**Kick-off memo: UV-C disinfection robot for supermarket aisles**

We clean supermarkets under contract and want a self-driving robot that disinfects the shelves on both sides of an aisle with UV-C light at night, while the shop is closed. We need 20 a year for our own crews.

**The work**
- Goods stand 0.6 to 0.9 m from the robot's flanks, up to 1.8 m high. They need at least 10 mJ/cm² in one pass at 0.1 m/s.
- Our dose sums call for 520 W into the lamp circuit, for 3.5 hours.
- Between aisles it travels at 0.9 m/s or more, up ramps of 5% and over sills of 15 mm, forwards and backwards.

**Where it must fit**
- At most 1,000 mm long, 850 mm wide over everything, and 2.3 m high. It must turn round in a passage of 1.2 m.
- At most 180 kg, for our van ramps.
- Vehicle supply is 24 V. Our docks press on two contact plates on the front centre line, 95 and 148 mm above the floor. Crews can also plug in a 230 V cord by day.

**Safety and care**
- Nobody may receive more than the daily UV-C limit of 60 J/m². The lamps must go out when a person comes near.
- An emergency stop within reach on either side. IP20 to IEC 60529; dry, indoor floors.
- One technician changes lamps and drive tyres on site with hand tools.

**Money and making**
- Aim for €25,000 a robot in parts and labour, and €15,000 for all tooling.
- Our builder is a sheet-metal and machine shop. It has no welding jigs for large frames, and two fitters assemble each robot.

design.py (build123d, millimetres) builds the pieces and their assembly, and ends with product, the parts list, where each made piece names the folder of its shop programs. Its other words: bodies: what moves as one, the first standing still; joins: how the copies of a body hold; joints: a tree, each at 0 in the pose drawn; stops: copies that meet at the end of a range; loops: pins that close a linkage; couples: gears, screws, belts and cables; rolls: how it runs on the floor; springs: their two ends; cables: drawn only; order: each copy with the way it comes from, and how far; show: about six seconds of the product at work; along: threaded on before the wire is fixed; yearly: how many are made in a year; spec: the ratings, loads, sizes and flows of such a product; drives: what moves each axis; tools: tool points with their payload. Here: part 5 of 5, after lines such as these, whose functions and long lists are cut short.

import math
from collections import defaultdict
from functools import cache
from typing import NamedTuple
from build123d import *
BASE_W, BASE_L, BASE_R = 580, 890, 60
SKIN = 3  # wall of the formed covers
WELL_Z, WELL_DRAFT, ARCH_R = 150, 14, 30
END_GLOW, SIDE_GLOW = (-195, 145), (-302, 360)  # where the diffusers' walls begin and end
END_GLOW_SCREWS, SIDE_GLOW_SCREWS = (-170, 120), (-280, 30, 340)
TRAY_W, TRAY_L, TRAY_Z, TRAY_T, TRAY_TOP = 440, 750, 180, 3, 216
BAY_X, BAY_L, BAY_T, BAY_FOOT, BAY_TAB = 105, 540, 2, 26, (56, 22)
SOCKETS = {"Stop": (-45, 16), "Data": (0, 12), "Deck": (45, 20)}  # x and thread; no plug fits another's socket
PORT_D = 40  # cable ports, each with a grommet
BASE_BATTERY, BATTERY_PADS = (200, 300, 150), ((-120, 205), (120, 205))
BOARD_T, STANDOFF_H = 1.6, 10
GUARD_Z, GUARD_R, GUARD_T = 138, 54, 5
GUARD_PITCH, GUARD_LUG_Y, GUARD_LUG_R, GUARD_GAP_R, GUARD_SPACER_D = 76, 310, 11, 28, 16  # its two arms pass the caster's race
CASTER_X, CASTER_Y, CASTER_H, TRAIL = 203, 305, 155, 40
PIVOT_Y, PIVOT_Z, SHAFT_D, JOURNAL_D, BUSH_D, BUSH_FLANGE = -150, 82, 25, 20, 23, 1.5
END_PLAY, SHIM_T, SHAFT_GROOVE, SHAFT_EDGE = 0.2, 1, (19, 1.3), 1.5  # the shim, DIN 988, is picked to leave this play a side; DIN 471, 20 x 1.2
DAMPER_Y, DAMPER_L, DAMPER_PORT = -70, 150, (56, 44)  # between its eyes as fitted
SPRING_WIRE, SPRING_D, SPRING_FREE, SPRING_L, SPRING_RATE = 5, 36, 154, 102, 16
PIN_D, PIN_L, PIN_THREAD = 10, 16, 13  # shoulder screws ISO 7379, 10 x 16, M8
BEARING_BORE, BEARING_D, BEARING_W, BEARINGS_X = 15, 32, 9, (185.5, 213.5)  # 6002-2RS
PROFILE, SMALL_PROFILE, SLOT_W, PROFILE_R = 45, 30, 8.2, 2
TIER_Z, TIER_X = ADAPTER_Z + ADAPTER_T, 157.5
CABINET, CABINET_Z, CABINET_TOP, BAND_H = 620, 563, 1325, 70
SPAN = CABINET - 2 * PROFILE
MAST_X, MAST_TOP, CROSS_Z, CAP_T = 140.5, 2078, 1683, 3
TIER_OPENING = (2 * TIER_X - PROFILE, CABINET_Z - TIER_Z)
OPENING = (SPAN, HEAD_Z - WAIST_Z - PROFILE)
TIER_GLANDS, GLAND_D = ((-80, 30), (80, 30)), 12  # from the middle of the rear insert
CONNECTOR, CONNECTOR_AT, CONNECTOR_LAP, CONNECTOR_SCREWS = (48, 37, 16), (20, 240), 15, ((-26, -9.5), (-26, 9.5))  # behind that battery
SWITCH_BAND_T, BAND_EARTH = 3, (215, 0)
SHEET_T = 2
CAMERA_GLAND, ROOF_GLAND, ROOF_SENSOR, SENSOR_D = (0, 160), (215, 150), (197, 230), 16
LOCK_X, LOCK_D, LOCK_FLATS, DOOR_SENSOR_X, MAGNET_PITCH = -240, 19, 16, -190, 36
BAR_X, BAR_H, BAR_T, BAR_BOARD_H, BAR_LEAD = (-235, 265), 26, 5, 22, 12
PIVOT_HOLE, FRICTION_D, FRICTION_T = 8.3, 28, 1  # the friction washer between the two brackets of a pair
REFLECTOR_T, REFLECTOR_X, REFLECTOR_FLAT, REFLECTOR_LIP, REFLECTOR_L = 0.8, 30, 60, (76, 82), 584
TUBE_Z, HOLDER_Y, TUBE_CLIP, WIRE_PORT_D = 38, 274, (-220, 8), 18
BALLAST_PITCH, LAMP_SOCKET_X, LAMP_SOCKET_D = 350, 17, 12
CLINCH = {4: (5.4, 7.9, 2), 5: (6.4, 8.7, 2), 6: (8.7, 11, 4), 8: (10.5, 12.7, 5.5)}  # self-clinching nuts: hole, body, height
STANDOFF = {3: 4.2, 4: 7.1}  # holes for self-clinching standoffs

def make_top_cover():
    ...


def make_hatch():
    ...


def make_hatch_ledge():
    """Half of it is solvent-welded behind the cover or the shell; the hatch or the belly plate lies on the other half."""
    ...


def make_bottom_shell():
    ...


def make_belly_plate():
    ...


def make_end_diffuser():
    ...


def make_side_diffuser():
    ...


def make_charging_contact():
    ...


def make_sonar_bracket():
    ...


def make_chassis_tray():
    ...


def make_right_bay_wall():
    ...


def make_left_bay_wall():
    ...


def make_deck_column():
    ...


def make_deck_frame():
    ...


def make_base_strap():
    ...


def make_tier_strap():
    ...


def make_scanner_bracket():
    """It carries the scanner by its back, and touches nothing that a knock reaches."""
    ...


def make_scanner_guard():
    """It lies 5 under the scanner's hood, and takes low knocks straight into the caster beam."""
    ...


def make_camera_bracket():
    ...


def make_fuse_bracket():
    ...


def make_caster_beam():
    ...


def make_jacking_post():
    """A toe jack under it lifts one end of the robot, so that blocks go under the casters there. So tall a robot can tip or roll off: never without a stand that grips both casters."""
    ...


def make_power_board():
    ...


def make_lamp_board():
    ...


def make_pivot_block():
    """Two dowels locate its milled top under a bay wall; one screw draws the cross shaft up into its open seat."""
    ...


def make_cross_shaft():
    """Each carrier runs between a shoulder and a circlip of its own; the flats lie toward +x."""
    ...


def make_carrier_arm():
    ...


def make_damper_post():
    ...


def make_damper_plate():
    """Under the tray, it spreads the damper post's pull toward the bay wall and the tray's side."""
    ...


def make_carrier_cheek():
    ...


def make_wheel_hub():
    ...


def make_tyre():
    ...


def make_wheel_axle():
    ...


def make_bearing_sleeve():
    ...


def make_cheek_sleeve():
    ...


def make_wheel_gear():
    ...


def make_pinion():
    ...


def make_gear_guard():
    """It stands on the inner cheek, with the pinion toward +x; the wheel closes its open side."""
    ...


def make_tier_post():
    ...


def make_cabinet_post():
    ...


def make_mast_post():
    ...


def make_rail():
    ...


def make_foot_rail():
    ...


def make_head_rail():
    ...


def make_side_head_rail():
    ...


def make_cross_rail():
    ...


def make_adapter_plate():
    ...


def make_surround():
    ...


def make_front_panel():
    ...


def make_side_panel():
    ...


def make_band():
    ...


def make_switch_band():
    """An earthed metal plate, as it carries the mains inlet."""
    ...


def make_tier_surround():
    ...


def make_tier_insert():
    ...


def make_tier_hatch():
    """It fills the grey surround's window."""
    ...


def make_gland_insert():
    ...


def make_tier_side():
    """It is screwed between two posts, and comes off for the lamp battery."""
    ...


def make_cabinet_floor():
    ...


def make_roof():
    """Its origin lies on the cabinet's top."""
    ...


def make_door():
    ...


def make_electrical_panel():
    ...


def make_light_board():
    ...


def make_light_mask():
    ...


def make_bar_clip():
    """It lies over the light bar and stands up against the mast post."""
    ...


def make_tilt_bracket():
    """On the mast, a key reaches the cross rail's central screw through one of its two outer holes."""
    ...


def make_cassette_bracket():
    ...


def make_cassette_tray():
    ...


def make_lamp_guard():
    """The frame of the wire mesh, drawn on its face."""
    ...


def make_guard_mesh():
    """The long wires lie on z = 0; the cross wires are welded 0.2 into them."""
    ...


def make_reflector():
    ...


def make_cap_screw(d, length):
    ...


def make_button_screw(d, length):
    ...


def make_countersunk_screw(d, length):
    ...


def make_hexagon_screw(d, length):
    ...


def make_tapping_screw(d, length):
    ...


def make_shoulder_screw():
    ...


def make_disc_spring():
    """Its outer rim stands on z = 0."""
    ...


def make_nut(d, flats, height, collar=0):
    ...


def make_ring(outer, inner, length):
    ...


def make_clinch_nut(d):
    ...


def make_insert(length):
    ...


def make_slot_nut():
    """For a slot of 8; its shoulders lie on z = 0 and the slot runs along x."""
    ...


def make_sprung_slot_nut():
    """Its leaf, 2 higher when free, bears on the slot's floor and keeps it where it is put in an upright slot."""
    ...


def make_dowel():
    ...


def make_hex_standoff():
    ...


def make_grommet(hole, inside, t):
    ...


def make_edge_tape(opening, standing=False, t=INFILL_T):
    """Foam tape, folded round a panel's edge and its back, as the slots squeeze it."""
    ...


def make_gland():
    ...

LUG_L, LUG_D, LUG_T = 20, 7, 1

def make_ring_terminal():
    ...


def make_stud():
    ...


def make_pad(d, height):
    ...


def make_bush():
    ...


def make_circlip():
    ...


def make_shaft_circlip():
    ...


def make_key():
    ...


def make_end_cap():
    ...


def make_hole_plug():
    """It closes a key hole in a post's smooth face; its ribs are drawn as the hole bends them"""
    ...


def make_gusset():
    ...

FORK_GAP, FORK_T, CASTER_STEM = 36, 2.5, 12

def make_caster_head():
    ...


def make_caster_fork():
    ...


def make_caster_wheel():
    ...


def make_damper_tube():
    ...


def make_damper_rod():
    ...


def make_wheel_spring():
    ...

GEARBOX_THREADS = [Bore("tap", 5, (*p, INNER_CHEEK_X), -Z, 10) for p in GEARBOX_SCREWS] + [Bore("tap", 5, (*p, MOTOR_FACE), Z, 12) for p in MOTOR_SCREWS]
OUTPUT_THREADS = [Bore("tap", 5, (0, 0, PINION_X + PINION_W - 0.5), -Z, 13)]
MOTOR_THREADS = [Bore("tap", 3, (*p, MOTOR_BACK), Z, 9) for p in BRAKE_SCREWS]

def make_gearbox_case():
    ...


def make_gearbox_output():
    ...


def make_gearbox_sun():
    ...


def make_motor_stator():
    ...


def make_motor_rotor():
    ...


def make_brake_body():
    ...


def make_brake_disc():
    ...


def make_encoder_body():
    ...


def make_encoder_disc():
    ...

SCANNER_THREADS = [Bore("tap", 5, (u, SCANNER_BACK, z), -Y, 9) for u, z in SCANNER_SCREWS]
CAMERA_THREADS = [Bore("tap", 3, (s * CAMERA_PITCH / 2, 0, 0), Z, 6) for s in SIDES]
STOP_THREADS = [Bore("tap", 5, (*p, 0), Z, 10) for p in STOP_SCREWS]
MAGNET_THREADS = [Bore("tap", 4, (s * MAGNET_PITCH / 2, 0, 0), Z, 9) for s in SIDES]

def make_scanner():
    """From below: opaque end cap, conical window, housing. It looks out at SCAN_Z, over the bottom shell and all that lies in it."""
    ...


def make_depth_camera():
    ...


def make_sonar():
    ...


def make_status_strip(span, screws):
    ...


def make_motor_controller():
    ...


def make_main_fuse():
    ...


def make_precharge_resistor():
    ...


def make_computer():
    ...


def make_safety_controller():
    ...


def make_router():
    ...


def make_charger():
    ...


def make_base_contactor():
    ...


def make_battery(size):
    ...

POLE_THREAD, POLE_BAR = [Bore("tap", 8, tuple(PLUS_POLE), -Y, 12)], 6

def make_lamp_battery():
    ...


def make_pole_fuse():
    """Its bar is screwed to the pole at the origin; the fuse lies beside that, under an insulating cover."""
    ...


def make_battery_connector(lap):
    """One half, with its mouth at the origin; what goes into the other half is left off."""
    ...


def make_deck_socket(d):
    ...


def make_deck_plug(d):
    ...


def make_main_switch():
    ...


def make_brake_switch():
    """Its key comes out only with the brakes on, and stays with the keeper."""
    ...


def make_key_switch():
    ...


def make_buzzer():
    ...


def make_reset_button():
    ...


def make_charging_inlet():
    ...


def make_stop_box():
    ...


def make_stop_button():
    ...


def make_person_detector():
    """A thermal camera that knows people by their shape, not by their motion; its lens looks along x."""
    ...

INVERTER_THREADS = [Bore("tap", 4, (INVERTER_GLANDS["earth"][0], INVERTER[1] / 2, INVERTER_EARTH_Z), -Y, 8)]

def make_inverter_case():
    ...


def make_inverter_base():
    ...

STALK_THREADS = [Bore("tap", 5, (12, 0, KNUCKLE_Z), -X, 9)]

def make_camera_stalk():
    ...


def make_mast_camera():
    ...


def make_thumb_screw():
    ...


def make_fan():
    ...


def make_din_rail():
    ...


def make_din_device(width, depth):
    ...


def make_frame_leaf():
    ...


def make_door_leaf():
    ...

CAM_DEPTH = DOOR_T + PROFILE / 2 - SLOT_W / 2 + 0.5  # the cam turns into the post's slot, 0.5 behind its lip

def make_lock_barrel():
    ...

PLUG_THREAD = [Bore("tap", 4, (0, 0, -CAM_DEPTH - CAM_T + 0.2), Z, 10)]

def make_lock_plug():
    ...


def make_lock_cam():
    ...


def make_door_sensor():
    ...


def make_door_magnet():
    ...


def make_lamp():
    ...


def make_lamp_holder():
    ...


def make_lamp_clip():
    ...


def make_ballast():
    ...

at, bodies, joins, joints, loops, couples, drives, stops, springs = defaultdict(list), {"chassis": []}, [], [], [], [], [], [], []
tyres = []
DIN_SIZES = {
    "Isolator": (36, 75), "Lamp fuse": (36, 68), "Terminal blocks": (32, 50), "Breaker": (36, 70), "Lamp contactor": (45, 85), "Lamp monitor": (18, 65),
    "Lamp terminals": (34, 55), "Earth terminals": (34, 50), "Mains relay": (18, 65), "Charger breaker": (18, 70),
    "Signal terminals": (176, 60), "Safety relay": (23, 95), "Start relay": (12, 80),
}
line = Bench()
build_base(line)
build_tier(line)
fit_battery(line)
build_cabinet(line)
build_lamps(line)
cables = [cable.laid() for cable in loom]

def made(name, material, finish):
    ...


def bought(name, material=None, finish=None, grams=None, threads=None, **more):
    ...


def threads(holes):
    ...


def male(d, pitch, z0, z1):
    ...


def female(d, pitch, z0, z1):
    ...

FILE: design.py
def socket_threads(d):
    return male(d, 1, -18, 0) + male(d, 1, 3, 14)


STANDARDS = {"Cap": "ISO4762", "Button": "ISO7380", "Countersunk": "ISO10642", "Hexagon": "ISO4017", "Tapping": "TAPPING"}
COVER_GREY, GLOW_BLUE, ANODISED = "#3c444b plastic", "#2f6dff plastic", "anodised aluminium"
PANEL_BLACK, TRIM_GREY, BAND_PURPLE = "#1d2228 plastic", "#66757a paint", "#671c74 plastic"
MOTOR = "brushless servo motor 60 mm, 24 V 200 W, 0.57 N m at 3360 rpm"
GEARBOX = "planetary gearbox 60 mm, 10:1, with ball bearings and lip seal"

BRAKE = "spring-applied holding brake for a 60 mm motor, 1 N m, coil 24 V 8 W"
ENCODER = "incremental kit encoder 1024 lines, 5 V"
CASTER = "swivel castor 125 x 32, 155 high, trail 40, stem M12 x 25 sawn to 12, with a hexagon of 24, 100 kg"
TAPE = "self-adhesive EPDM foam tape 20 x 3"
STOP = "emergency stop station, 40 mm mushroom, 3 NC, 24 V 6 A"
INVERTER_UNIT = "sine inverter 24 V to 230 V, 800 W, with earth screw, remote input and low-battery contact"
HINGE = "surface hinge 50 for slotted profile"
LOCK = "cam lock 19 x 21, cam 35, worked by a key"
DAMPER = f"coil-over damper {DAMPER_L} between eyes of {PIN_D}, stroke 19, damped with 150 N in closing only, with preload collar and compression spring {SPRING_WIRE} x {SPRING_D} x {SPRING_FREE}, {SPRING_RATE} N/mm"
BATTERY_CONNECTOR = "keyed two-pole battery connector 50 A, finger-safe pair"
STOP_THREAD, DATA_THREAD, DECK_THREAD = (d for _, d in SOCKETS.values())

if __name__ == "__main__":
    assembly = Compound(children=[
        *[place * make_top_cover() for place in at["Top cover"]],  # Top cover
        *[place * make_hatch() for place in at["Hatch"]],  # Hatch
        *[place * make_hatch_ledge() for place in at["Hatch ledge"]],  # Hatch ledge
        *[place * make_bottom_shell() for place in at["Bottom shell"]],  # Bottom shell
        *[place * make_belly_plate() for place in at["Belly plate"]],  # Belly plate
        *[place * make_end_diffuser() for place in at["End diffuser"]],  # End diffuser
        *[place * make_side_diffuser() for place in at["Side diffuser"]],  # Side diffuser
        *[place * make_charging_contact() for place in at["Charging contact"]],  # Charging contact
        *[place * make_sonar_bracket() for place in at["Sonar bracket"]],  # Sonar bracket
        *[place * make_chassis_tray() for place in at["Chassis tray"]],  # Chassis tray
        *[place * make_right_bay_wall() for place in at["Right bay wall"]],  # Right bay wall
        *[place * make_left_bay_wall() for place in at["Left bay wall"]],  # Left bay wall
        *[place * make_deck_column() for place in at["Deck column"]],  # Deck column
        *[place * make_deck_frame() for place in at["Deck frame"]],  # Deck frame
        *[place * make_base_strap() for place in at["Base strap"]],  # Base strap
        *[place * make_scanner_bracket() for place in at["Scanner bracket"]],  # Scanner bracket
        *[place * make_scanner_guard() for place in at["Scanner guard"]],  # Scanner guard
        *[place * make_camera_bracket() for place in at["Camera bracket"]],  # Camera bracket
        *[place * make_fuse_bracket() for place in at["Fuse bracket"]],  # Fuse bracket
        *[place * make_caster_beam() for place in at["Caster beam"]],  # Caster beam
        *[place * make_jacking_post() for place in at["Jacking post"]],  # Jacking post
        *[place * make_power_board() for place in at["Power board"]],  # Power board
        *[place * make_pivot_block() for place in at["Pivot block"]],  # Pivot block
        *[place * make_cross_shaft() for place in at["Cross shaft"]],  # Cross shaft
        *[place * make_carrier_arm() for place in at["Carrier arm"]],  # Carrier arm
        *[place * make_carrier_cheek() for place in at["Carrier cheek"]],  # Carrier cheek
        *[place * make_damper_post() for place in at["Damper post"]],  # Damper post
        *[place * make_damper_plate() for place in at["Damper plate"]],  # Damper plate
        *[place * make_wheel_hub() for place in at["Wheel hub"]],  # Wheel hub
        *[place * make_tyre() for place in at["Tyre"]],  # Tyre
        *[place * make_wheel_axle() for place in at["Wheel axle"]],  # Wheel axle
        *[place * make_bearing_sleeve() for place in at["Bearing sleeve"]],  # Bearing sleeve
        *[place * make_cheek_sleeve() for place in at["Cheek sleeve"]],  # Cheek sleeve
        *[place * make_wheel_gear() for place in at["Wheel gear"]],  # Wheel gear
        *[place * make_pinion() for place in at["Pinion"]],  # Pinion
        *[place * make_gear_guard() for place in at["Gear guard"]],  # Gear guard
        *[place * make_adapter_plate() for place in at["Adapter plate"]],  # Adapter plate
        *[place * make_tier_post() for place in at["Tier post"]],  # Tier post
        *[place * make_cabinet_post() for place in at["Cabinet post"]],  # Cabinet post
        *[place * make_mast_post() for place in at["Mast post"]],  # Mast post
        *[place * make_rail() for place in at["Rail"]],  # Rail
        *[place * make_foot_rail() for place in at["Foot rail"]],  # Foot rail
        *[place * make_head_rail() for place in at["Head rail"]],  # Head rail
        *[place * make_side_head_rail() for place in at["Side head rail"]],  # Side head rail
        *[place * make_cross_rail() for place in at["Cross rail"]],  # Cross rail
        *[place * make_tier_strap() for place in at["Tier strap"]],  # Tier strap
        *[place * make_tier_side() for place in at["Tier side"]],  # Tier side
        *[place * make_tier_insert() for place in at["Tier insert"]],  # Tier insert
        *[place * make_tier_hatch() for place in at["Tier hatch"]],  # Tier hatch
        *[place * make_gland_insert() for place in at["Gland insert"]],  # Gland insert
        *[place * make_tier_surround() for place in at["Tier surround"]],  # Tier surround
        *[place * make_band() for place in at["Band"]],  # Band
        *[place * make_switch_band() for place in at["Switch band"]],  # Switch band
        *[place * make_front_panel() for place in at["Front panel"]],  # Front panel
        *[place * make_side_panel() for place in at["Side panel"]],  # Side panel
        *[place * make_surround() for place in at["Surround"]],  # Surround
        *[place * make_cabinet_floor() for place in at["Cabinet floor"]],  # Cabinet floor
        *[place * make_electrical_panel() for place in at["Electrical panel"]],  # Electrical panel
        *[place * make_lamp_board() for place in at["Lamp board"]],  # Lamp board
        *[place * make_roof() for place in at["Roof"]],  # Roof
        *[place * make_door() for place in at["Door"]],  # Door
        *[place * make_light_board() for place in at["Light board"]],  # Light board
        *[place * make_light_mask() for place in at["Light mask"]],  # Light mask
        *[place * make_bar_clip() for place in at["Bar clip"]],  # Bar clip
        *[place * make_tilt_bracket() for place in at["Tilt bracket"]],  # Tilt bracket
        *[place * make_cassette_bracket() for place in at["Cassette bracket"]],  # Cassette bracket
        *[place * make_cassette_tray() for place in at["Cassette tray"]],  # Cassette tray
        *[place * make_lamp_guard() for place in at["Lamp guard"]],  # Lamp guard
        *[place * make_reflector() for place in at["Reflector"]],  # Reflector
        *[place * make_motor_stator() for place in at["Motor stator"]],  # Motor stator
        *[place * make_motor_rotor() for place in at["Motor rotor"]],  # Motor rotor
        *[place * make_gearbox_case() for place in at["Gearbox case"]],  # Gearbox case
        *[place * make_gearbox_sun() for place in at["Gearbox sun"]],  # Gearbox sun
        *[place * make_gearbox_output() for place in at["Gearbox output"]],  # Gearbox output
        *[place * make_brake_body() for place in at["Brake body"]],  # Brake body
        *[place * make_brake_disc() for place in at["Brake disc"]],  # Brake disc
        *[place * make_encoder_body() for place in at["Encoder body"]],  # Encoder body
        *[place * make_encoder_disc() for place in at["Encoder disc"]],  # Encoder disc
        *[place * make_ring(BEARING_D, 22, BEARING_W) for place in at["Bearing outer ring"]],  # Bearing outer ring
        *[place * make_ring(20.4, BEARING_BORE, BEARING_W) for place in at["Bearing inner ring"]],  # Bearing inner ring
        *[place * make_circlip() for place in at["Circlip"]],  # Circlip
        *[place * make_shaft_circlip() for place in at["Shaft circlip"]],  # Shaft circlip
        *[place * make_ring(28, JOURNAL_D, SHIM_T) for place in at["Shim ring"]],  # Shim ring
        *[place * make_key() for place in at["Key"]],  # Key
        *[place * make_dowel() for place in at["Dowel"]],  # Dowel
        *[place * make_bush() for place in at["Pivot bush"]],  # Pivot bush
        *[place * make_damper_tube() for place in at["Damper tube"]],  # Damper tube
        *[place * make_damper_rod() for place in at["Damper rod"]],  # Damper rod
        *[place * make_wheel_spring() for place in at["Wheel spring"]],  # Wheel spring
        *[place * make_shoulder_screw() for place in at["Shoulder screw"]],  # Shoulder screw
        *[place * make_pad(20, BAY_X - BASE_BATTERY[0] / 2) for place in at["Battery pad"]],  # Battery pad
        *[place * make_caster_head() for place in at["Caster head"]],  # Caster head
        *[place * make_caster_fork() for place in at["Caster fork"]],  # Caster fork
        *[place * make_caster_wheel() for place in at["Caster wheel"]],  # Caster wheel
        *[place * make_scanner() for place in at["Laser scanner"]],  # Laser scanner
        *[place * make_depth_camera() for place in at["Depth camera"]],  # Depth camera
        *[place * make_sonar() for place in at["Sonar"]],  # Sonar
        *[place * make_status_strip(END_GLOW, END_GLOW_SCREWS) for place in at["End status strip"]],  # End status strip
        *[place * make_status_strip(SIDE_GLOW, SIDE_GLOW_SCREWS) for place in at["Side status strip"]],  # Side status strip
        *[place * make_battery(BASE_BATTERY) for place in at["Base battery"]],  # Base battery
        *[place * make_motor_controller() for place in at["Motor controller"]],  # Motor controller
        *[place * make_base_contactor() for place in at["Base contactor"]],  # Base contactor
        *[place * make_main_fuse() for place in at["Main fuse"]],  # Main fuse
        *[place * make_precharge_resistor() for place in at["Precharge resistor"]],  # Precharge resistor
        *[place * make_computer() for place in at["Computer"]],  # Computer
        *[place * make_safety_controller() for place in at["Safety controller"]],  # Safety controller
        *[place * make_router() for place in at["Router"]],  # Router
        *[place * make_deck_socket(DECK_THREAD) for place in at["Deck socket"]],  # Deck socket
        *[place * make_nut(DECK_THREAD, DECK_THREAD + 5, 4) for place in at["Socket nut"]],  # Socket nut
        *[place * make_deck_plug(DECK_THREAD) for place in at["Deck plug"]],  # Deck plug
        *[place * make_deck_socket(STOP_THREAD) for place in at["Stop socket"]],  # Stop socket
        *[place * make_nut(STOP_THREAD, STOP_THREAD + 3, 4) for place in at["Stop socket nut"]],  # Stop socket nut
        *[place * make_deck_plug(STOP_THREAD) for place in at["Stop plug"]],  # Stop plug
        *[place * make_deck_socket(DATA_THREAD) for place in at["Data socket"]],  # Data socket
        *[place * make_nut(DATA_THREAD, DATA_THREAD + 3, 4) for place in at["Data socket nut"]],  # Data socket nut
        *[place * make_deck_plug(DATA_THREAD) for place in at["Data plug"]],  # Data plug
        *[place * make_ring(12, 5.3, TRAY_Z - WELL_Z - SKIN) for place in at["Shell spacer"]],  # Shell spacer
        *[place * make_ring(GUARD_SPACER_D, 8.4, CASTER_H - GUARD_Z - GUARD_T) for place in at["Guard spacer"]],  # Guard spacer
        *[place * make_hex_standoff() for place in at["Board standoff"]],  # Board standoff
        *[place * make_grommet(PORT_D, 32, TRAY_T) for place in at["Tray grommet"]],  # Tray grommet
        *[place * make_grommet(PORT_D, 32, SHEET_T) for place in at["Grommet"]],  # Grommet
        *[place * make_grommet(WIRE_PORT_D, 14, REFLECTOR_T) for place in at["Wire grommet"]],  # Wire grommet
        *[place * make_edge_tape(OPENING) for place in at["Panel tape"]],  # Panel tape
        *[place * make_edge_tape((SPAN, BAND_H)) for place in at["Band tape"]],  # Band tape
        *[place * make_edge_tape((SPAN, BAND_H), t=SWITCH_BAND_T) for place in at["Switch band tape"]],  # Switch band tape
        *[place * make_edge_tape(TIER_OPENING, standing=True) for place in at["Tier tape"]],  # Tier tape
        *[place * make_ring(BAR_LEAD - 0.1, 10, PROFILE) for place in at["Lead sleeve"]],  # Lead sleeve
        *[place * make_gland() for place in at["Cable gland"]],  # Cable gland
        *[place * make_nut(GLAND_D, 17, 5) for place in at["Gland nut"]],  # Gland nut
        *[place * make_lamp_battery() for place in at["Lamp battery"]],  # Lamp battery
        *[place * make_pole_fuse() for place in at["Pole fuse"]],  # Pole fuse
        *[place * make_battery_connector(0) for place in at["Battery socket"]],  # Battery socket
        *[place * make_battery_connector(CONNECTOR_LAP) for place in at["Battery plug"]],  # Battery plug
        *[place * make_slot_nut() for place in at["Slot nut"]],  # Slot nut
        *[place * make_sprung_slot_nut() for place in at["Sprung slot nut"]],  # Sprung slot nut
        *[place * make_end_cap() for place in at["End cap"]],  # End cap
        *[place * make_hole_plug() for place in at["Hole plug"]],  # Hole plug
        *[place * make_gusset() for place in at["Gusset"]],  # Gusset
        *[place * make_fan() for place in at["Fan"]],  # Fan
        *[place * make_main_switch() for place in at["Main switch"]],  # Main switch
        *[place * make_brake_switch() for place in at["Brake switch"]],  # Brake switch
        *[place * make_main_switch() for place in at["Release button"]],  # Release button
        *[place * make_key_switch() for place in at["Key switch"]],  # Key switch
        *[place * make_buzzer() for place in at["Buzzer"]],  # Buzzer
        *[place * make_reset_button() for place in at["Reset button"]],  # Reset button
        *[place * make_charging_inlet() for place in at["Charging inlet"]],  # Charging inlet
        *[place * make_nut(22, 27, 5) for place in at["Switch nut"]],  # Switch nut
        *[place * make_stop_box() for place in at["Stop box"]],  # Stop box
        *[place * make_stop_button() for place in at["Stop button"]],  # Stop button
        *[place * make_din_rail() for place in at["Top-hat rail"]],  # Top-hat rail
        *[place * make_din_device(*DIN_SIZES["Isolator"]) for place in at["Isolator"]],  # Isolator
        *[place * make_din_device(*DIN_SIZES["Lamp fuse"]) for place in at["Lamp fuse"]],  # Lamp fuse
        *[place * make_din_device(*DIN_SIZES["Lamp contactor"]) for place in at["Lamp contactor"]],  # Lamp contactor
        *[place * make_din_device(*DIN_SIZES["Breaker"]) for place in at["Breaker"]],  # Breaker
        *[place * make_din_device(*DIN_SIZES["Terminal blocks"]) for place in at["Terminal blocks"]],  # Terminal blocks
        *[place * make_din_device(*DIN_SIZES["Lamp terminals"]) for place in at["Lamp terminals"]],  # Lamp terminals
        *[place * make_din_device(*DIN_SIZES["Earth terminals"]) for place in at["Earth terminals"]],  # Earth terminals
        *[place * make_din_device(*DIN_SIZES["Signal terminals"]) for place in at["Signal terminals"]],  # Signal terminals
        *[place * make_din_device(*DIN_SIZES["Start relay"]) for place in at["Start relay"]],  # Start relay
        *[place * make_din_device(*DIN_SIZES["Safety relay"]) for place in at["Safety relay"]],  # Safety relay
        *[place * make_din_device(*DIN_SIZES["Lamp monitor"]) for place in at["Lamp monitor"]],  # Lamp monitor
        *[place * make_din_device(*DIN_SIZES["Mains relay"]) for place in at["Mains relay"]],  # Mains relay
        *[place * make_din_device(*DIN_SIZES["Charger breaker"]) for place in at["Charger breaker"]],  # Charger breaker
        *[place * make_charger() for place in at["Charger"]],  # Charger
        *[place * make_inverter_base() for place in at["Inverter base"]],  # Inverter base
        *[place * make_inverter_case() for place in at["Inverter case"]],  # Inverter case
        *[place * make_person_detector() for place in at["Person detector"]],  # Person detector
        *[place * make_nut(SENSOR_D, 22, 5) for place in at["Sensor nut"]],  # Sensor nut
        *[place * make_camera_stalk() for place in at["Camera stalk"]],  # Camera stalk
        *[place * make_mast_camera() for place in at["Mast camera"]],  # Mast camera
        *[place * make_thumb_screw() for place in at["Thumb screw"]],  # Thumb screw
        *[place * make_frame_leaf() for place in at["Frame leaf"]],  # Frame leaf
        *[place * make_door_leaf() for place in at["Door leaf"]],  # Door leaf
        *[place * make_lock_barrel() for place in at["Lock barrel"]],  # Lock barrel
        *[place * make_lock_plug() for place in at["Lock plug"]],  # Lock plug
        *[place * make_lock_cam() for place in at["Lock cam"]],  # Lock cam
        *[place * make_nut(LOCK_D, 22, 3) for place in at["Lock nut"]],  # Lock nut
        *[place * make_door_sensor() for place in at["Door sensor"]],  # Door sensor
        *[place * make_door_magnet() for place in at["Door magnet"]],  # Door magnet
        *[place * make_lamp() for place in at["UV lamp"]],  # UV lamp
        *[place * make_lamp_holder() for place in at["Lamp holder"]],  # Lamp holder
        *[place * make_lamp_clip() for place in at["Lamp clip"]],  # Lamp clip
        *[place * make_ballast() for place in at["Ballast"]],  # Ballast
        *[place * make_guard_mesh() for place in at["Guard mesh"]],  # Guard mesh
        *[place * make_deck_socket(LAMP_SOCKET_D) for place in at["Lamp socket"]],  # Lamp socket
        *[place * make_nut(LAMP_SOCKET_D, LAMP_SOCKET_D + 3, 4) for place in at["Lamp socket nut"]],  # Lamp socket nut
        *[place * make_deck_plug(LAMP_SOCKET_D) for place in at["Lamp plug"]],  # Lamp plug
        *[place * make_ring(20, 5.3, 1.2) for place in at["Large washer M5"]],  # Large washer M5
        *[place * make_ring(24, 8.4, 2) for place in at["Large washer M8"]],  # Large washer M8
        *[place * make_ring(12, 4.3, 1) for place in at["Large washer M4"]],  # Large washer M4
        *[place * make_nut(4, 7, 3.2) for place in at["Nut M4"]],  # Nut M4
        *[place * make_nut(4, 7, 3.2, 1.8) for place in at["Lock nut M4"]],  # Lock nut M4
        *[place * make_ring(16, 8.4, 1.6) for place in at["Washer M8"]],  # Washer M8
        *[place * make_disc_spring() for place in at["Disc spring"]],  # Disc spring
        *[place * make_ring(FRICTION_D, 8.4, FRICTION_T) for place in at["Friction washer"]],  # Friction washer
        *[place * make_insert(6) for place in at["Insert M4"]],  # Insert M4
        *[place * make_insert(4) for place in at["Short insert M4"]],  # Short insert M4
        *[place * make_button_screw(4, 6) for place in at["Hatch screw"]],  # Hatch screw
        *[place * make_clinch_nut(8) for place in at["Lock nut M8"]],  # Lock nut M8
        *[place * make_ring_terminal() for place in at["Ring terminal"]],  # Ring terminal
        *[place * make_ring_terminal() for place in at["Earth lug"]],  # Earth lug
        *[place * make_ring(8, 4.3, LUG_T) for place in at["Toothed lock washer"]],  # Toothed lock washer
        *[place * make_stud() for place in at["Clinch stud"]],  # Clinch stud
        *[place * make_clinch_nut(4) for place in at["Clinch nut M4"]],  # Clinch nut M4
        *[place * make_clinch_nut(5) for place in at["Clinch nut M5"]],  # Clinch nut M5
        *[place * make_clinch_nut(6) for place in at["Clinch nut M6"]],  # Clinch nut M6
        *[place * make_ring(STANDOFF[3], 3, STANDOFF_H) for place in at["Clinch standoff M3"]],  # Clinch standoff M3
        *[place * make_ring(STANDOFF[4], 4, REFLECTOR_X) for place in at["Clinch standoff M4"]],  # Clinch standoff M4
        *[place * make_button_screw(3, 6) for place in at["Button screw M3x6"]],  # Button screw M3x6
        *[place * make_button_screw(4, 6) for place in at["Button screw M4x6"]],  # Button screw M4x6
        *[place * make_button_screw(4, 8) for place in at["Button screw M4x8"]],  # Button screw M4x8
        *[place * make_button_screw(4, 10) for place in at["Button screw M4x10"]],  # Button screw M4x10
        *[place * make_button_screw(4, 14) for place in at["Button screw M4x14"]],  # Button screw M4x14
        *[place * make_button_screw(4, 25) for place in at["Button screw M4x25"]],  # Button screw M4x25
        *[place * make_button_screw(5, 8) for place in at["Button screw M5x8"]],  # Button screw M5x8
        *[place * make_button_screw(5, 10) for place in at["Button screw M5x10"]],  # Button screw M5x10
        *[place * make_button_screw(5, 12) for place in at["Button screw M5x12"]],  # Button screw M5x12
        *[place * make_button_screw(5, 14) for place in at["Button screw M5x14"]],  # Button screw M5x14
        *[place * make_button_screw(5, 35) for place in at["Button screw M5x35"]],  # Button screw M5x35
        *[place * make_button_screw(6, 10) for place in at["Button screw M6x10"]],  # Button screw M6x10
        *[place * make_button_screw(6, 12) for place in at["Button screw M6x12"]],  # Button screw M6x12
        *[place * make_button_screw(6, 16) for place in at["Button screw M6x16"]],  # Button screw M6x16
        *[place * make_button_screw(8, 16) for place in at["Button screw M8x16"]],  # Button screw M8x16
        *[place * make_button_screw(8, 20) for place in at["Button screw M8x20"]],  # Button screw M8x20
        *[place * make_button_screw(8, 25) for place in at["Button screw M8x25"]],  # Button screw M8x25
        *[place * make_button_screw(8, 35) for place in at["Button screw M8x35"]],  # Button screw M8x35
        *[place * make_button_screw(8, 45) for place in at["Button screw M8x45"]],  # Button screw M8x45
        *[place * make_cap_screw(3, 50) for place in at["Cap screw M3x50"]],  # Cap screw M3x50
        *[place * make_cap_screw(5, 16) for place in at["Cap screw M5x16"]],  # Cap screw M5x16
        *[place * make_cap_screw(5, 40) for place in at["Cap screw M5x40"]],  # Cap screw M5x40
        *[place * make_cap_screw(6, 8) for place in at["Cap screw M6x8"]],  # Cap screw M6x8
        *[place * make_cap_screw(6, 20) for place in at["Cap screw M6x20"]],  # Cap screw M6x20
        *[place * make_hexagon_screw(10, 25) for place in at["Hexagon screw M10x25"]],  # Hexagon screw M10x25
        *[place * make_countersunk_screw(8, 30) for place in at["Countersunk screw M8x30"]],  # Countersunk screw M8x30
        *[place * make_countersunk_screw(10, 45) for place in at["Countersunk screw M10x45"]],  # Countersunk screw M10x45
        *[place * make_tapping_screw(2.9, 13) for place in at["Tapping screw 2.9x13"]],  # Tapping screw 2.9x13
        *[place * make_tapping_screw(2.9, 16) for place in at["Tapping screw 2.9x16"]],  # Tapping screw 2.9x16
        *[place * make_tapping_screw(4.8, 13) for place in at["Tapping screw 4.8x13"]],  # Tapping screw 4.8x13
    ])

product = {
    "name": "UV-C aisle disinfection robot",
    "yearly": 20,
    "pieces": {
        **made("Top cover", "ABS", COVER_GREY),
        **made("Hatch", "ABS", COVER_GREY),
        **made("Hatch ledge", "ABS", COVER_GREY),
        **made("Bottom shell", "ABS", COVER_GREY),
        **made("Belly plate", "ABS", COVER_GREY),
        **made("End diffuser", "acrylic", GLOW_BLUE),
        **made("Side diffuser", "acrylic", GLOW_BLUE),
        **made("Charging contact", "brass C360", "nickel"),
        **made("Sonar bracket", "aluminium 5052-H32", "aluminium"),
        **made("Chassis tray", "mild steel S235", "black paint"),
        **made("Right bay wall", "galvanised steel DX51D", "zinc steel"),
        **made("Left bay wall", "galvanised steel DX51D", "zinc steel"),
        **made("Deck column", "aluminium 6061-T6", "aluminium"),
        **made("Deck frame", "galvanised steel DX51D", "zinc steel"),
        **made("Base strap", "galvanised steel DX51D", "zinc steel"),
        **made("Scanner bracket", "mild steel S235", "black paint"),
        **made("Scanner guard", "mild steel S235", "black paint"),
        **made("Camera bracket", "galvanised steel DX51D", "zinc steel"),
        **made("Fuse bracket", "galvanised steel DX51D", "zinc steel"),
        **made("Caster beam", "aluminium 6061-T6", "aluminium"),
        **made("Jacking post", "aluminium 6061-T6", "aluminium"),
        **made("Power board", "FR4", "green plastic"),
        **made("Pivot block", "aluminium 6061-T6", "aluminium"),
        **made("Cross shaft", "steel C45", "blackened steel"),
        **made("Carrier arm", "mild steel S235", "blackened steel"),
        **made("Carrier cheek", "mild steel S235", "blackened steel"),
        **made("Damper post", "mild steel S235", "blackened steel"),
        **made("Damper plate", "mild steel S235", "blackened steel"),
        **made("Wheel hub", "aluminium 6061-T6", "aluminium"),
        **made("Tyre", "TPU", "#2b59b5 plastic"),
        **made("Wheel axle", "steel C45", "blackened steel"),
        **made("Bearing sleeve", "free-cutting steel 11SMnPb30", "blackened steel"),
        **made("Cheek sleeve", "free-cutting steel 11SMnPb30", "blackened steel"),
        **made("Wheel gear", "steel C45", "blackened steel"),
        **made("Pinion", "steel C45", "blackened steel"),
        **made("Gear guard", "PA12", "black plastic"),
        **made("Adapter plate", "aluminium 6061-T6", ANODISED),
        **made("Tier post", "aluminium 6063-T6", ANODISED),
        **made("Cabinet post", "aluminium 6063-T6", ANODISED),
        **made("Mast post", "aluminium 6063-T6", ANODISED),
        **made("Rail", "aluminium 6063-T6", ANODISED),
        **made("Foot rail", "aluminium 6063-T6", ANODISED),
        **made("Head rail", "aluminium 6063-T6", ANODISED),
        **made("Side head rail", "aluminium 6063-T6", ANODISED),
        **made("Cross rail", "aluminium 6063-T6", ANODISED),
        **made("Tier strap", "galvanised steel DX51D", "zinc steel"),
        **made("Tier side", "aluminium 5052-H32", "#1d2228 paint"),
        **made("Tier insert", "ABS", PANEL_BLACK),
        **made("Tier hatch", "aluminium 5052-H32", "#1d2228 paint"),
        **made("Gland insert", "ABS", PANEL_BLACK),
        **made("Tier surround", "aluminium 5052-H32", TRIM_GREY),
        **made("Band", "acrylic", BAND_PURPLE),
        **made("Switch band", "aluminium 5052-H32", "#671c74 paint"),
        **made("Front panel", "ABS", PANEL_BLACK),
        **made("Side panel", "ABS", PANEL_BLACK),
        **made("Surround", "aluminium 5052-H32", TRIM_GREY),
        **made("Cabinet floor", "aluminium 5052-H32", "aluminium"),
        **made("Electrical panel", "aluminium 5052-H32", "aluminium"),
        **made("Lamp board", "FR4", "green plastic"),
        **made("Roof", "aluminium 5052-H32", TRIM_GREY),
        **made("Door", "aluminium 5052-H32", "#1d2228 paint"),
        **made("Light board", "FR4", "#ffc8c8 plastic"),
        **made("Light mask", "acrylic", "#e0203c plastic"),
        **made("Bar clip", "PA12", "black plastic"),
        **made("Tilt bracket", "aluminium 5052-H32", "aluminium"),
        **made("Cassette bracket", "aluminium 5052-H32", "aluminium"),
        **made("Cassette tray", "aluminium 5052-H32", "#b4b8b2 paint"),
        **made("Lamp guard", "stainless steel 304", "stainless steel"),
        **made("Reflector", "aluminium 1050-H14", "polished aluminium"),
        "Motor stator": bought(MOTOR, "aluminium", "black paint", 820, threads(MOTOR_THREADS)),
        "Motor rotor": bought(MOTOR, "steel C45", "steel", 280),
        "Gearbox case": bought(GEARBOX, "steel C45", "blackened steel", 560, threads(GEARBOX_THREADS)),
        "Gearbox sun": bought(GEARBOX, "steel C45", "steel", 80),
        "Gearbox output": bought(GEARBOX, "steel C45", "steel", 150, threads(OUTPUT_THREADS)),
        "Brake body": bought(BRAKE, "mild steel S235", "zinc steel", 305),
        "Brake disc": bought(BRAKE, "steel C45", "blackened steel", 25),
        "Encoder body": bought(ENCODER, "PBT", "black plastic", 30),
        "Encoder disc": bought(ENCODER, "aluminium", "aluminium", 5),
        "Bearing outer ring": bought("BEARING 6002"),
        "Bearing inner ring": bought("BEARING 6002"),
        "Circlip": bought("bore circlip DIN 472 32 x 1.2, groove 33.7 x 1.3", "spring steel", "blackened steel", 2.3, flexible=True),
        "Shaft circlip": bought("shaft circlip DIN 471 20 x 1.2, groove 19 x 1.3", "spring steel", "blackened steel", 1.3),
        "Shim ring": bought("shim ring 20 x 28 x 1, steel, DIN 988", "mild steel", "steel", 2.4),
        "Key": bought("round-ended key 5 x 5 x 12, DIN 6885", "steel C45", "steel", 2.1),
        "Dowel": bought("ISO2338 5x16"),
        "Pivot bush": bought("flanged composite bush 20 x 23 x 11.5, flange 30", "steel strip with bronze and PTFE lining", "tin-plated steel", 12),
        "Damper tube": bought(DAMPER, "mild steel S235", "black paint", 170),
        "Damper rod": bought(DAMPER, "steel C45", "chrome", 110),
        "Wheel spring": bought(DAMPER, "spring steel", "red paint", 230),
        "Shoulder screw": bought("shoulder screw 10 x 16, M8, ISO 7379, 12.9", "alloy steel 12.9", "blackened steel", 24.1, male(8, 1.25, -PIN_THREAD, 0)),
        "Battery pad": bought("FOOT 20x5"),
        "Caster head": bought(CASTER, "zinc steel", "zinc steel", 125, male(12, 1.75, 0, CASTER_STEM)),
        "Caster fork": bought(CASTER, "mild steel", "black paint", 170),
        "Caster wheel": bought(CASTER, "rubber", "#3a3c40 rubber", 360),
        "Laser scanner": bought("safety laser scanner, 270 degrees, with switched pairs of fields, 24 V 8 W", "aluminium and PC", "black plastic", 1200, threads(SCANNER_THREADS)),
        "Depth camera": bought("stereo depth camera 42 x 42 x 23, USB 5 V 2 W", "aluminium", "black paint", 60, threads(CAMERA_THREADS)),
        "Sonar": bought("ultrasonic ranger with two transducers, 5 V 15 mA", "aluminium and FR4", "aluminium", 9),
        "End status strip": bought("RGB LED strip in a channel, 340 long, 24 V 4 W", "aluminium", "aluminium", 45),
        "Side status strip": bought("RGB LED strip in a channel, 662 long, 24 V 8 W", "aluminium", "aluminium", 85),
        "Base battery": bought("lithium battery 24 V 40 Ah with protection circuit, thermistor, switch input, charging socket and unswitched 1 A outlet", "ABS case", "black plastic", 9500),
        "Motor controller": bought("brushless motor controller, two channels with safe torque off and a logic supply of its own, 24 V, 2 x 30 A", "aluminium", "black paint", 450),
        "Base contactor": bought("DC contactor 100 A with mirror contact, coil 24 V 3 W", "PBT", "black plastic", 190),
        "Main fuse": bought("two-way fuse block with bolt-down fuses of 60 A and 15 A", "PBT", "red plastic", 90),
        "Precharge resistor": bought("wirewound resistor 22 ohm 50 W in an aluminium case", "aluminium", "aluminium", 35),
        "Computer": bought("fanless computer 24 V 30 W", "aluminium", "dark grey paint", 750),
        "Safety controller": bought("safety controller with speed monitor for two encoders and 2 A safe outputs, 24 V 6 W", "PC", "yellow plastic", 420),
        "Router": bought("wireless router 24 V 7 W", "ABS", "white plastic", 200),
        "Deck socket": bought("circular panel socket M20, 2 poles, 10 A", "brass", "nickel", 30, socket_threads(DECK_THREAD)),
        "Socket nut": bought("panel nut M20 x 1", "brass", "nickel", 7, female(DECK_THREAD, 1, 0, 4)),
        "Deck plug": bought("keyed circular cable plug M20, 2 poles, 10 A", "PA6", "black plastic", 35, female(DECK_THREAD, 1, 4, 14)),
        "Stop socket": bought("circular panel socket M16, 8 poles, 4 A", "brass", "nickel", 20, socket_threads(STOP_THREAD)),
        "Stop socket nut": bought("panel nut M16 x 1", "brass", "nickel", 4, female(STOP_THREAD, 1, 0, 4)),
        "Stop plug": bought("keyed circular cable plug M16, 8 poles, 4 A", "PA6", "yellow plastic", 24, female(STOP_THREAD, 1, 4, 14)),
        "Data socket": bought("circular panel socket M12, 4 poles, 2 A", "brass", "nickel", 12, socket_threads(DATA_THREAD)),
        "Data socket nut": bought("panel nut M12 x 1", "brass", "nickel", 3, female(DATA_THREAD, 1, 0, 4)),
        "Data plug": bought("keyed circular cable plug M12, 4 poles, 2 A", "PA6", "grey plastic", 15, female(DATA_THREAD, 1, 4, 14)),
        "Shell spacer": bought("aluminium spacer 12 x 5.3 x 27", "aluminium", "aluminium", 6.6),
        "Guard spacer": bought("steel spacer sleeve 16 x 8.4 x 12", "mild steel", "blackened steel", 14),
        "Board standoff": bought("brass board spacer M3 x 10 with stud", "brass", "brass", 2, male(3, 0.5, -6, 0) + female(3, 0.5, STANDOFF_H - 7, STANDOFF_H)),
        "Tray grommet": bought("rubber grommet for a 40 mm hole, 40 x 32, 3 mm panel", "rubber", "black rubber", 7, flexible=True),
        "Grommet": bought("rubber grommet for a 40 mm hole, 40 x 32, 2 mm panel", "rubber", "black rubber", 7, flexible=True),
        "Wire grommet": bought("silicone grommet for an 18 mm hole, 18 x 14, 0.8 mm panel", "silicone", "white rubber", 1.3, flexible=True),
        "Panel tape": bought(f"{TAPE}, 2.3 m", "foam", "black rubber", 18),
        "Band tape": bought(f"{TAPE}, 1.3 m", "foam", "black rubber", 10),
        "Switch band tape": bought("self-adhesive EPDM foam tape 20 x 7, 1.3 m", "foam", "black rubber", 22),
        "Tier tape": bought(f"{TAPE}, 0.75 m", "foam", "black rubber", 6),
        "Lead sleeve": bought("PVC cable sleeve 12 x 10 x 45", "PVC", "black plastic", 2),
        "Cable gland": bought("cable gland M12 x 1.5, long thread, for 3.5 to 7 mm cable", "PA6", "black plastic", 4, male(GLAND_D, 1.5, -11, 0)),
        "Gland nut": bought("gland lock nut M12 x 1.5", "PA6", "black plastic", 1, female(GLAND_D, 1.5, 0, 5)),
        "Lamp battery": bought("lithium iron phosphate battery 25.6 V 80 Ah with protection circuit and thermistor", "ABS case", "dark grey plastic", 19000, threads(POLE_THREAD)),
        "Pole fuse": bought("battery terminal fuse 50 A, 58 V, in a holder with an insulating cover", "PA6 V0", "red plastic", 70),
        "Battery socket": bought(BATTERY_CONNECTOR, "PC", "red plastic", 35),
        "Battery plug": bought(BATTERY_CONNECTOR, "PC", "red plastic", 35),

        "Slot nut": bought("sliding T-nut M6 for a slot of 8, with ridges for earth bonding", "mild steel", "zinc steel", 3.2, female(6, 1, -4.2, 1.6)),
        "Sprung slot nut": bought("T-nut M6 with spring leaf for a slot of 8, with ridges for earth bonding", "mild steel", "zinc steel", 3.4, female(6, 1, -4.2, 1.6)),
        "End cap": bought("end cap with barbed pin for profile 45 x 45", "PA6", "black plastic", 7),
        "Hole plug": bought("ribbed cover plug for a 6.5 mm hole", "LDPE", "#c4c8cc plastic", 0.1),
        "Gusset": bought("corner bracket 40 x 40 x 28 for slotted profile", "aluminium", "black paint", 35),
        "Fan": bought("axial fan 120 x 120 x 25 with filter mat and finger guard, 24 V 4 W", "PBT", "black plastic", 190),
        "Main switch": bought("latching push switch 22 mm, flush, one NO and one NC contact, 24 V 5 A", "stainless steel", "stainless steel", 35, male(22, 1.5, -18, 0)),
        "Brake switch": bought("key selector switch 22 mm, key free in one position only, three changeover contacts, 24 V 3 A", "zinc", "chrome", 60, male(22, 1.5, -18, 0)),
        "Release button": bought("momentary push button 22 mm, flush, 24 V 3 A", "stainless steel", "stainless steel", 35, male(22, 1.5, -18, 0)),
        "Reset button": bought("push button 22 mm, momentary, 24 V 3 A", "PA6", "blue plastic", 30, male(22, 1.5, -18, 0)),
        "Key switch": bought("key selector switch 22 mm, two contacts, 24 V 3 A", "zinc", "chrome", 70, male(22, 1.5, -18, 0)),
        "Buzzer": bought("panel buzzer 22 mm, 24 V 20 mA", "PA6", "black plastic", 20, male(22, 1.5, -18, 0)),
        "Charging inlet": bought("keyed mains inlet 22 mm with an insulating cover over its terminals, 230 V 10 A", "PA6 V0", "black plastic", 25, male(22, 1.5, -18, 0)),
        "Switch nut": bought("panel nut M22 x 1.5", "brass", "nickel", 10, female(22, 1.5, 0, 5)),
        "Stop box": bought(STOP, "PC", "#2a2c2e plastic", 130, threads(STOP_THREADS)),
        "Stop button": bought(STOP, "PC", "#8c1a1a plastic", 50),
        "Top-hat rail": bought("top-hat rail EN 60715 35 x 7.5, 480 long", "galvanised steel", "zinc steel", 165),
        "Isolator": bought("DC isolator switch for top-hat rail, 63 A", "PA6 V0", "red plastic", 180),
        "Lamp fuse": bought("fuse holder for top-hat rail with 40 A and 20 A fuses", "PA6 V0", "light grey plastic", 140),
        "Lamp contactor": bought("safety contactor for top-hat rail with mirror contact, 230 V 25 A, coil 24 V 4 W", "PA6 V0", "grey plastic", 380),
        "Breaker": bought("residual current breaker for top-hat rail, 230 V 6 A, 30 mA", "PA6 V0", "white plastic", 200),
        "Terminal blocks": bought("three bridged terminal blocks for top-hat rail, 10 mm2, 57 A: 6 clamps", "PA6 V0", "grey plastic", 60),
        "Lamp terminals": bought("six three-level terminal blocks for top-hat rail, live, neutral and earth, 5.2 wide, 400 V 20 A: 36 clamps", "PA6 V0", "grey plastic", 110),
        "Earth terminals": bought("five earth terminals for top-hat rail, 4 mm2, 6.2 wide: 10 clamps", "PA6 V0", "green plastic", 90),
        "Signal terminals": bought("32 double-deck terminal blocks for top-hat rail, 5.2 wide, 24 V, and a 3 A fuse terminal: 130 clamps", "PA6 V0", "grey plastic", 400),
        "Start relay": bought("interface relay for top-hat rail, one NO contact, coil 24 V 0.3 W", "PA6 V0", "grey plastic", 40),
        "Safety relay": bought("two-channel safety relay for top-hat rail, with monitored reset and feedback loop, 24 V 2 W", "PA6 V0", "yellow plastic", 190),
        "Lamp monitor": bought("undercurrent relay for top-hat rail, 230 V, 0.5 to 5 A", "PA6 V0", "grey plastic", 70),
        "Mains relay": bought("relay for top-hat rail with two force-guided NC contacts and one NO, fused coil 230 V 1 W", "PA6 V0", "grey plastic", 80),
        "Charger breaker": bought("circuit breaker for top-hat rail, live and neutral, 230 V 4 A", "PA6 V0", "white plastic", 120),
        "Charger": bought("battery charger 230 V to 28.8 V 15 A", "aluminium", "blue paint", 1400),
        "Inverter base": bought(INVERTER_UNIT, "aluminium", "black paint", 1000),
        "Inverter case": bought(INVERTER_UNIT, "aluminium", "#12265e paint", 5500, threads(INVERTER_THREADS)),
        "Person detector": bought("thermal imaging person detector for moving vehicles, 320 x 240, 140 degrees, 8 m, with M16 stem and two contacts that open on a person or a fault, 24 V 3 W", "aluminium", "black paint", 70, male(SENSOR_D, 1.5, -12, 0)),
        "Sensor nut": bought("lock nut M16 x 1.5", "PA6", "black plastic", 2, female(SENSOR_D, 1.5, 0, 5)),
        "Camera stalk": bought("adhesive camera mount with extension", "PC", "black plastic", 40, threads(STALK_THREADS)),
        "Mast camera": bought("action camera in a frame, USB 5 V 3 W", "PC", "#55585a plastic", 150),
        "Thumb screw": bought("camera thumb screw M5 x 24", "stainless steel", "black plastic", 8, male(5, 0.8, -24, 0)),
        "Frame leaf": bought(HINGE, "zinc", "black paint", 45),
        "Door leaf": bought(HINGE, "zinc", "black paint", 35),
        "Lock barrel": bought(LOCK, "zinc", "chrome", 21, male(LOCK_D, 1, 0.2 - CAM_DEPTH, 0)),
        "Lock plug": bought(LOCK, "zinc", "zinc steel", 22, threads(PLUG_THREAD)),
        "Lock cam": bought("cam 35 for a lock with an 8 mm square", "mild steel", "zinc steel", 9),
        "Lock nut": bought("panel nut M19 x 1", "mild steel", "zinc steel", 3, female(LOCK_D, 1, 0, 3)),
        "Door sensor": bought("coded magnetic safety switch, 24 V", "PBT", "red plastic", 25),
        "Door magnet": bought("coded magnet for a safety switch", "PBT", "red plastic", 20, threads(MAGNET_THREADS)),
        "UV lamp": bought("UV-C twin-tube lamp 55 W, 254 nm, 2G11, 535 long, in an FEP shatter sleeve", "glass", "#9ffcf0 glass", 135),
        "Lamp holder": bought("lamp holder 2G11, 2 A", "PBT", "white plastic", 15),
        "Lamp clip": bought("spring clip for a 2G11 twin tube", "stainless steel", "stainless steel", 6, flexible=True),
        "Ballast": bought("electronic ballast 230 V for 2 x 55 W UV-C lamps", "galvanised steel", "white paint", 290),
        "Guard mesh": bought("welded wire mesh 50 x 12.5, wire 1.2, cut to 592 x 170", "stainless steel 304", "stainless steel", 92),
        "Lamp socket": bought("circular panel connector M12, S-coded, with pins, 2 poles and earth, 230 V 12 A", "brass", "nickel", 14, socket_threads(LAMP_SOCKET_D)),
        "Lamp socket nut": bought("panel nut M12 x 1", "brass", "nickel", 3, female(LAMP_SOCKET_D, 1, 0, 4)),
        "Lamp plug": bought("circular cable plug M12, S-coded, with shrouded sockets, 2 poles and earth, 230 V 12 A", "PA6 V0", "black plastic", 18, female(LAMP_SOCKET_D, 1, 4, 14)),
        "Large washer M5": bought("large or penny washer M5, 20 x 1.2, zinc steel", "mild steel", "zinc steel", 2.7),
        "Large washer M8": bought("large or penny washer ISO7093 M8, 24 x 2, zinc steel", "mild steel", "zinc steel", 6.2),
        "Large washer M4": bought("wide washer ISO 7093 M4", "mild steel", "zinc steel", 0.8),
        "Nut M4": bought("ISO4032 M4"),
        "Lock nut M4": bought("ISO10511 M4"),
        "Washer M8": bought("ISO7089 M8"),
        "Insert M4": bought("INSERT M4x6"),
        "Short insert M4": bought("INSERT M4x4"),
        "Hatch screw": bought("ISO7380 M4x6", finish="#1d2228 paint"),
        "Disc spring": bought("disc spring DIN 2093 A, 16 x 8.2 x 0.9, 1010 N", "spring steel 51CrV4", "zinc steel", 1.05),
        "Friction washer": bought("self-adhesive friction washer 28 x 8.4 x 1", "phenolic laminate", "brown plastic", 0.8),
        "Lock nut M8": bought("self-clinching lock nut M8 with prevailing torque, for a hole of 10.5", "mild steel", "zinc steel", 3.5, female(8, 1.25, -0.9, CLINCH[8][2])),
        "Ring terminal": bought("crimp ring lug M4 for 6 mm2", "copper", "tin-plated copper", 2),
        "Earth lug": bought("crimp earth lug M4 for 2.5 mm2", "copper", "tin-plated copper", 2),
        "Toothed lock washer": bought("toothed lock washer DIN 6798 M4", "spring steel", "zinc steel", 0.2),
        "Clinch stud": bought("STUD M4x10"),
        "Clinch nut M4": bought("CLINCH M4"),
        "Clinch nut M5": bought("CLINCH M5"),
        "Clinch nut M6": bought("CLINCH M6"),
        "Clinch standoff M3": bought("STANDOFF M3x10"),
        "Clinch standoff M4": bought("STANDOFF M4x30"),
        **{name: bought(f"{STANDARDS[name.split()[0]]} {name.split()[-1]}", finish="zinc steel") for name in at if name.split()[0] in STANDARDS and " screw " in name},
    },
    "bodies": bodies,
    "joins": joins,
    "joints": joints,
    "stops": stops,
    "loops": loops,
    "springs": springs,
    "couples": couples,
    "drives": drives,
    "tools": [{"on": "Adapter plate-1", "at": [0, 0, TIER_Z], "payload_kg": 102}],  # the deck bears 200 kg, of which the module takes 98
    "rolls": {"along": [0, -1, 0], "wheels": tyres},
    "cables": cables,
    "order": line.steps,
    "show": [
        {"move": {"upper left lamp": 20, "upper right lamp": 20}, "seconds": 0.8},
        {"move": {"upper left lamp": -20, "upper right lamp": -20, "lower left lamp": -10, "lower right lamp": -10}, "seconds": 1.2},
        {"light": True, "seconds": 0.6},
        {"move": {"roll": 900}, "seconds": 3.4, "steady": True},
    ],
    "spec": {
        "size": [None, BASE_L, MAST_TOP + CAP_T],
        "grams": 155000,
        "volts": 24,
        "watts": 520,  # eight lamps of 55 W, with the losses of ballasts and inverter
        "run_hours": 3.5,
        "ip": 20,
    },
}
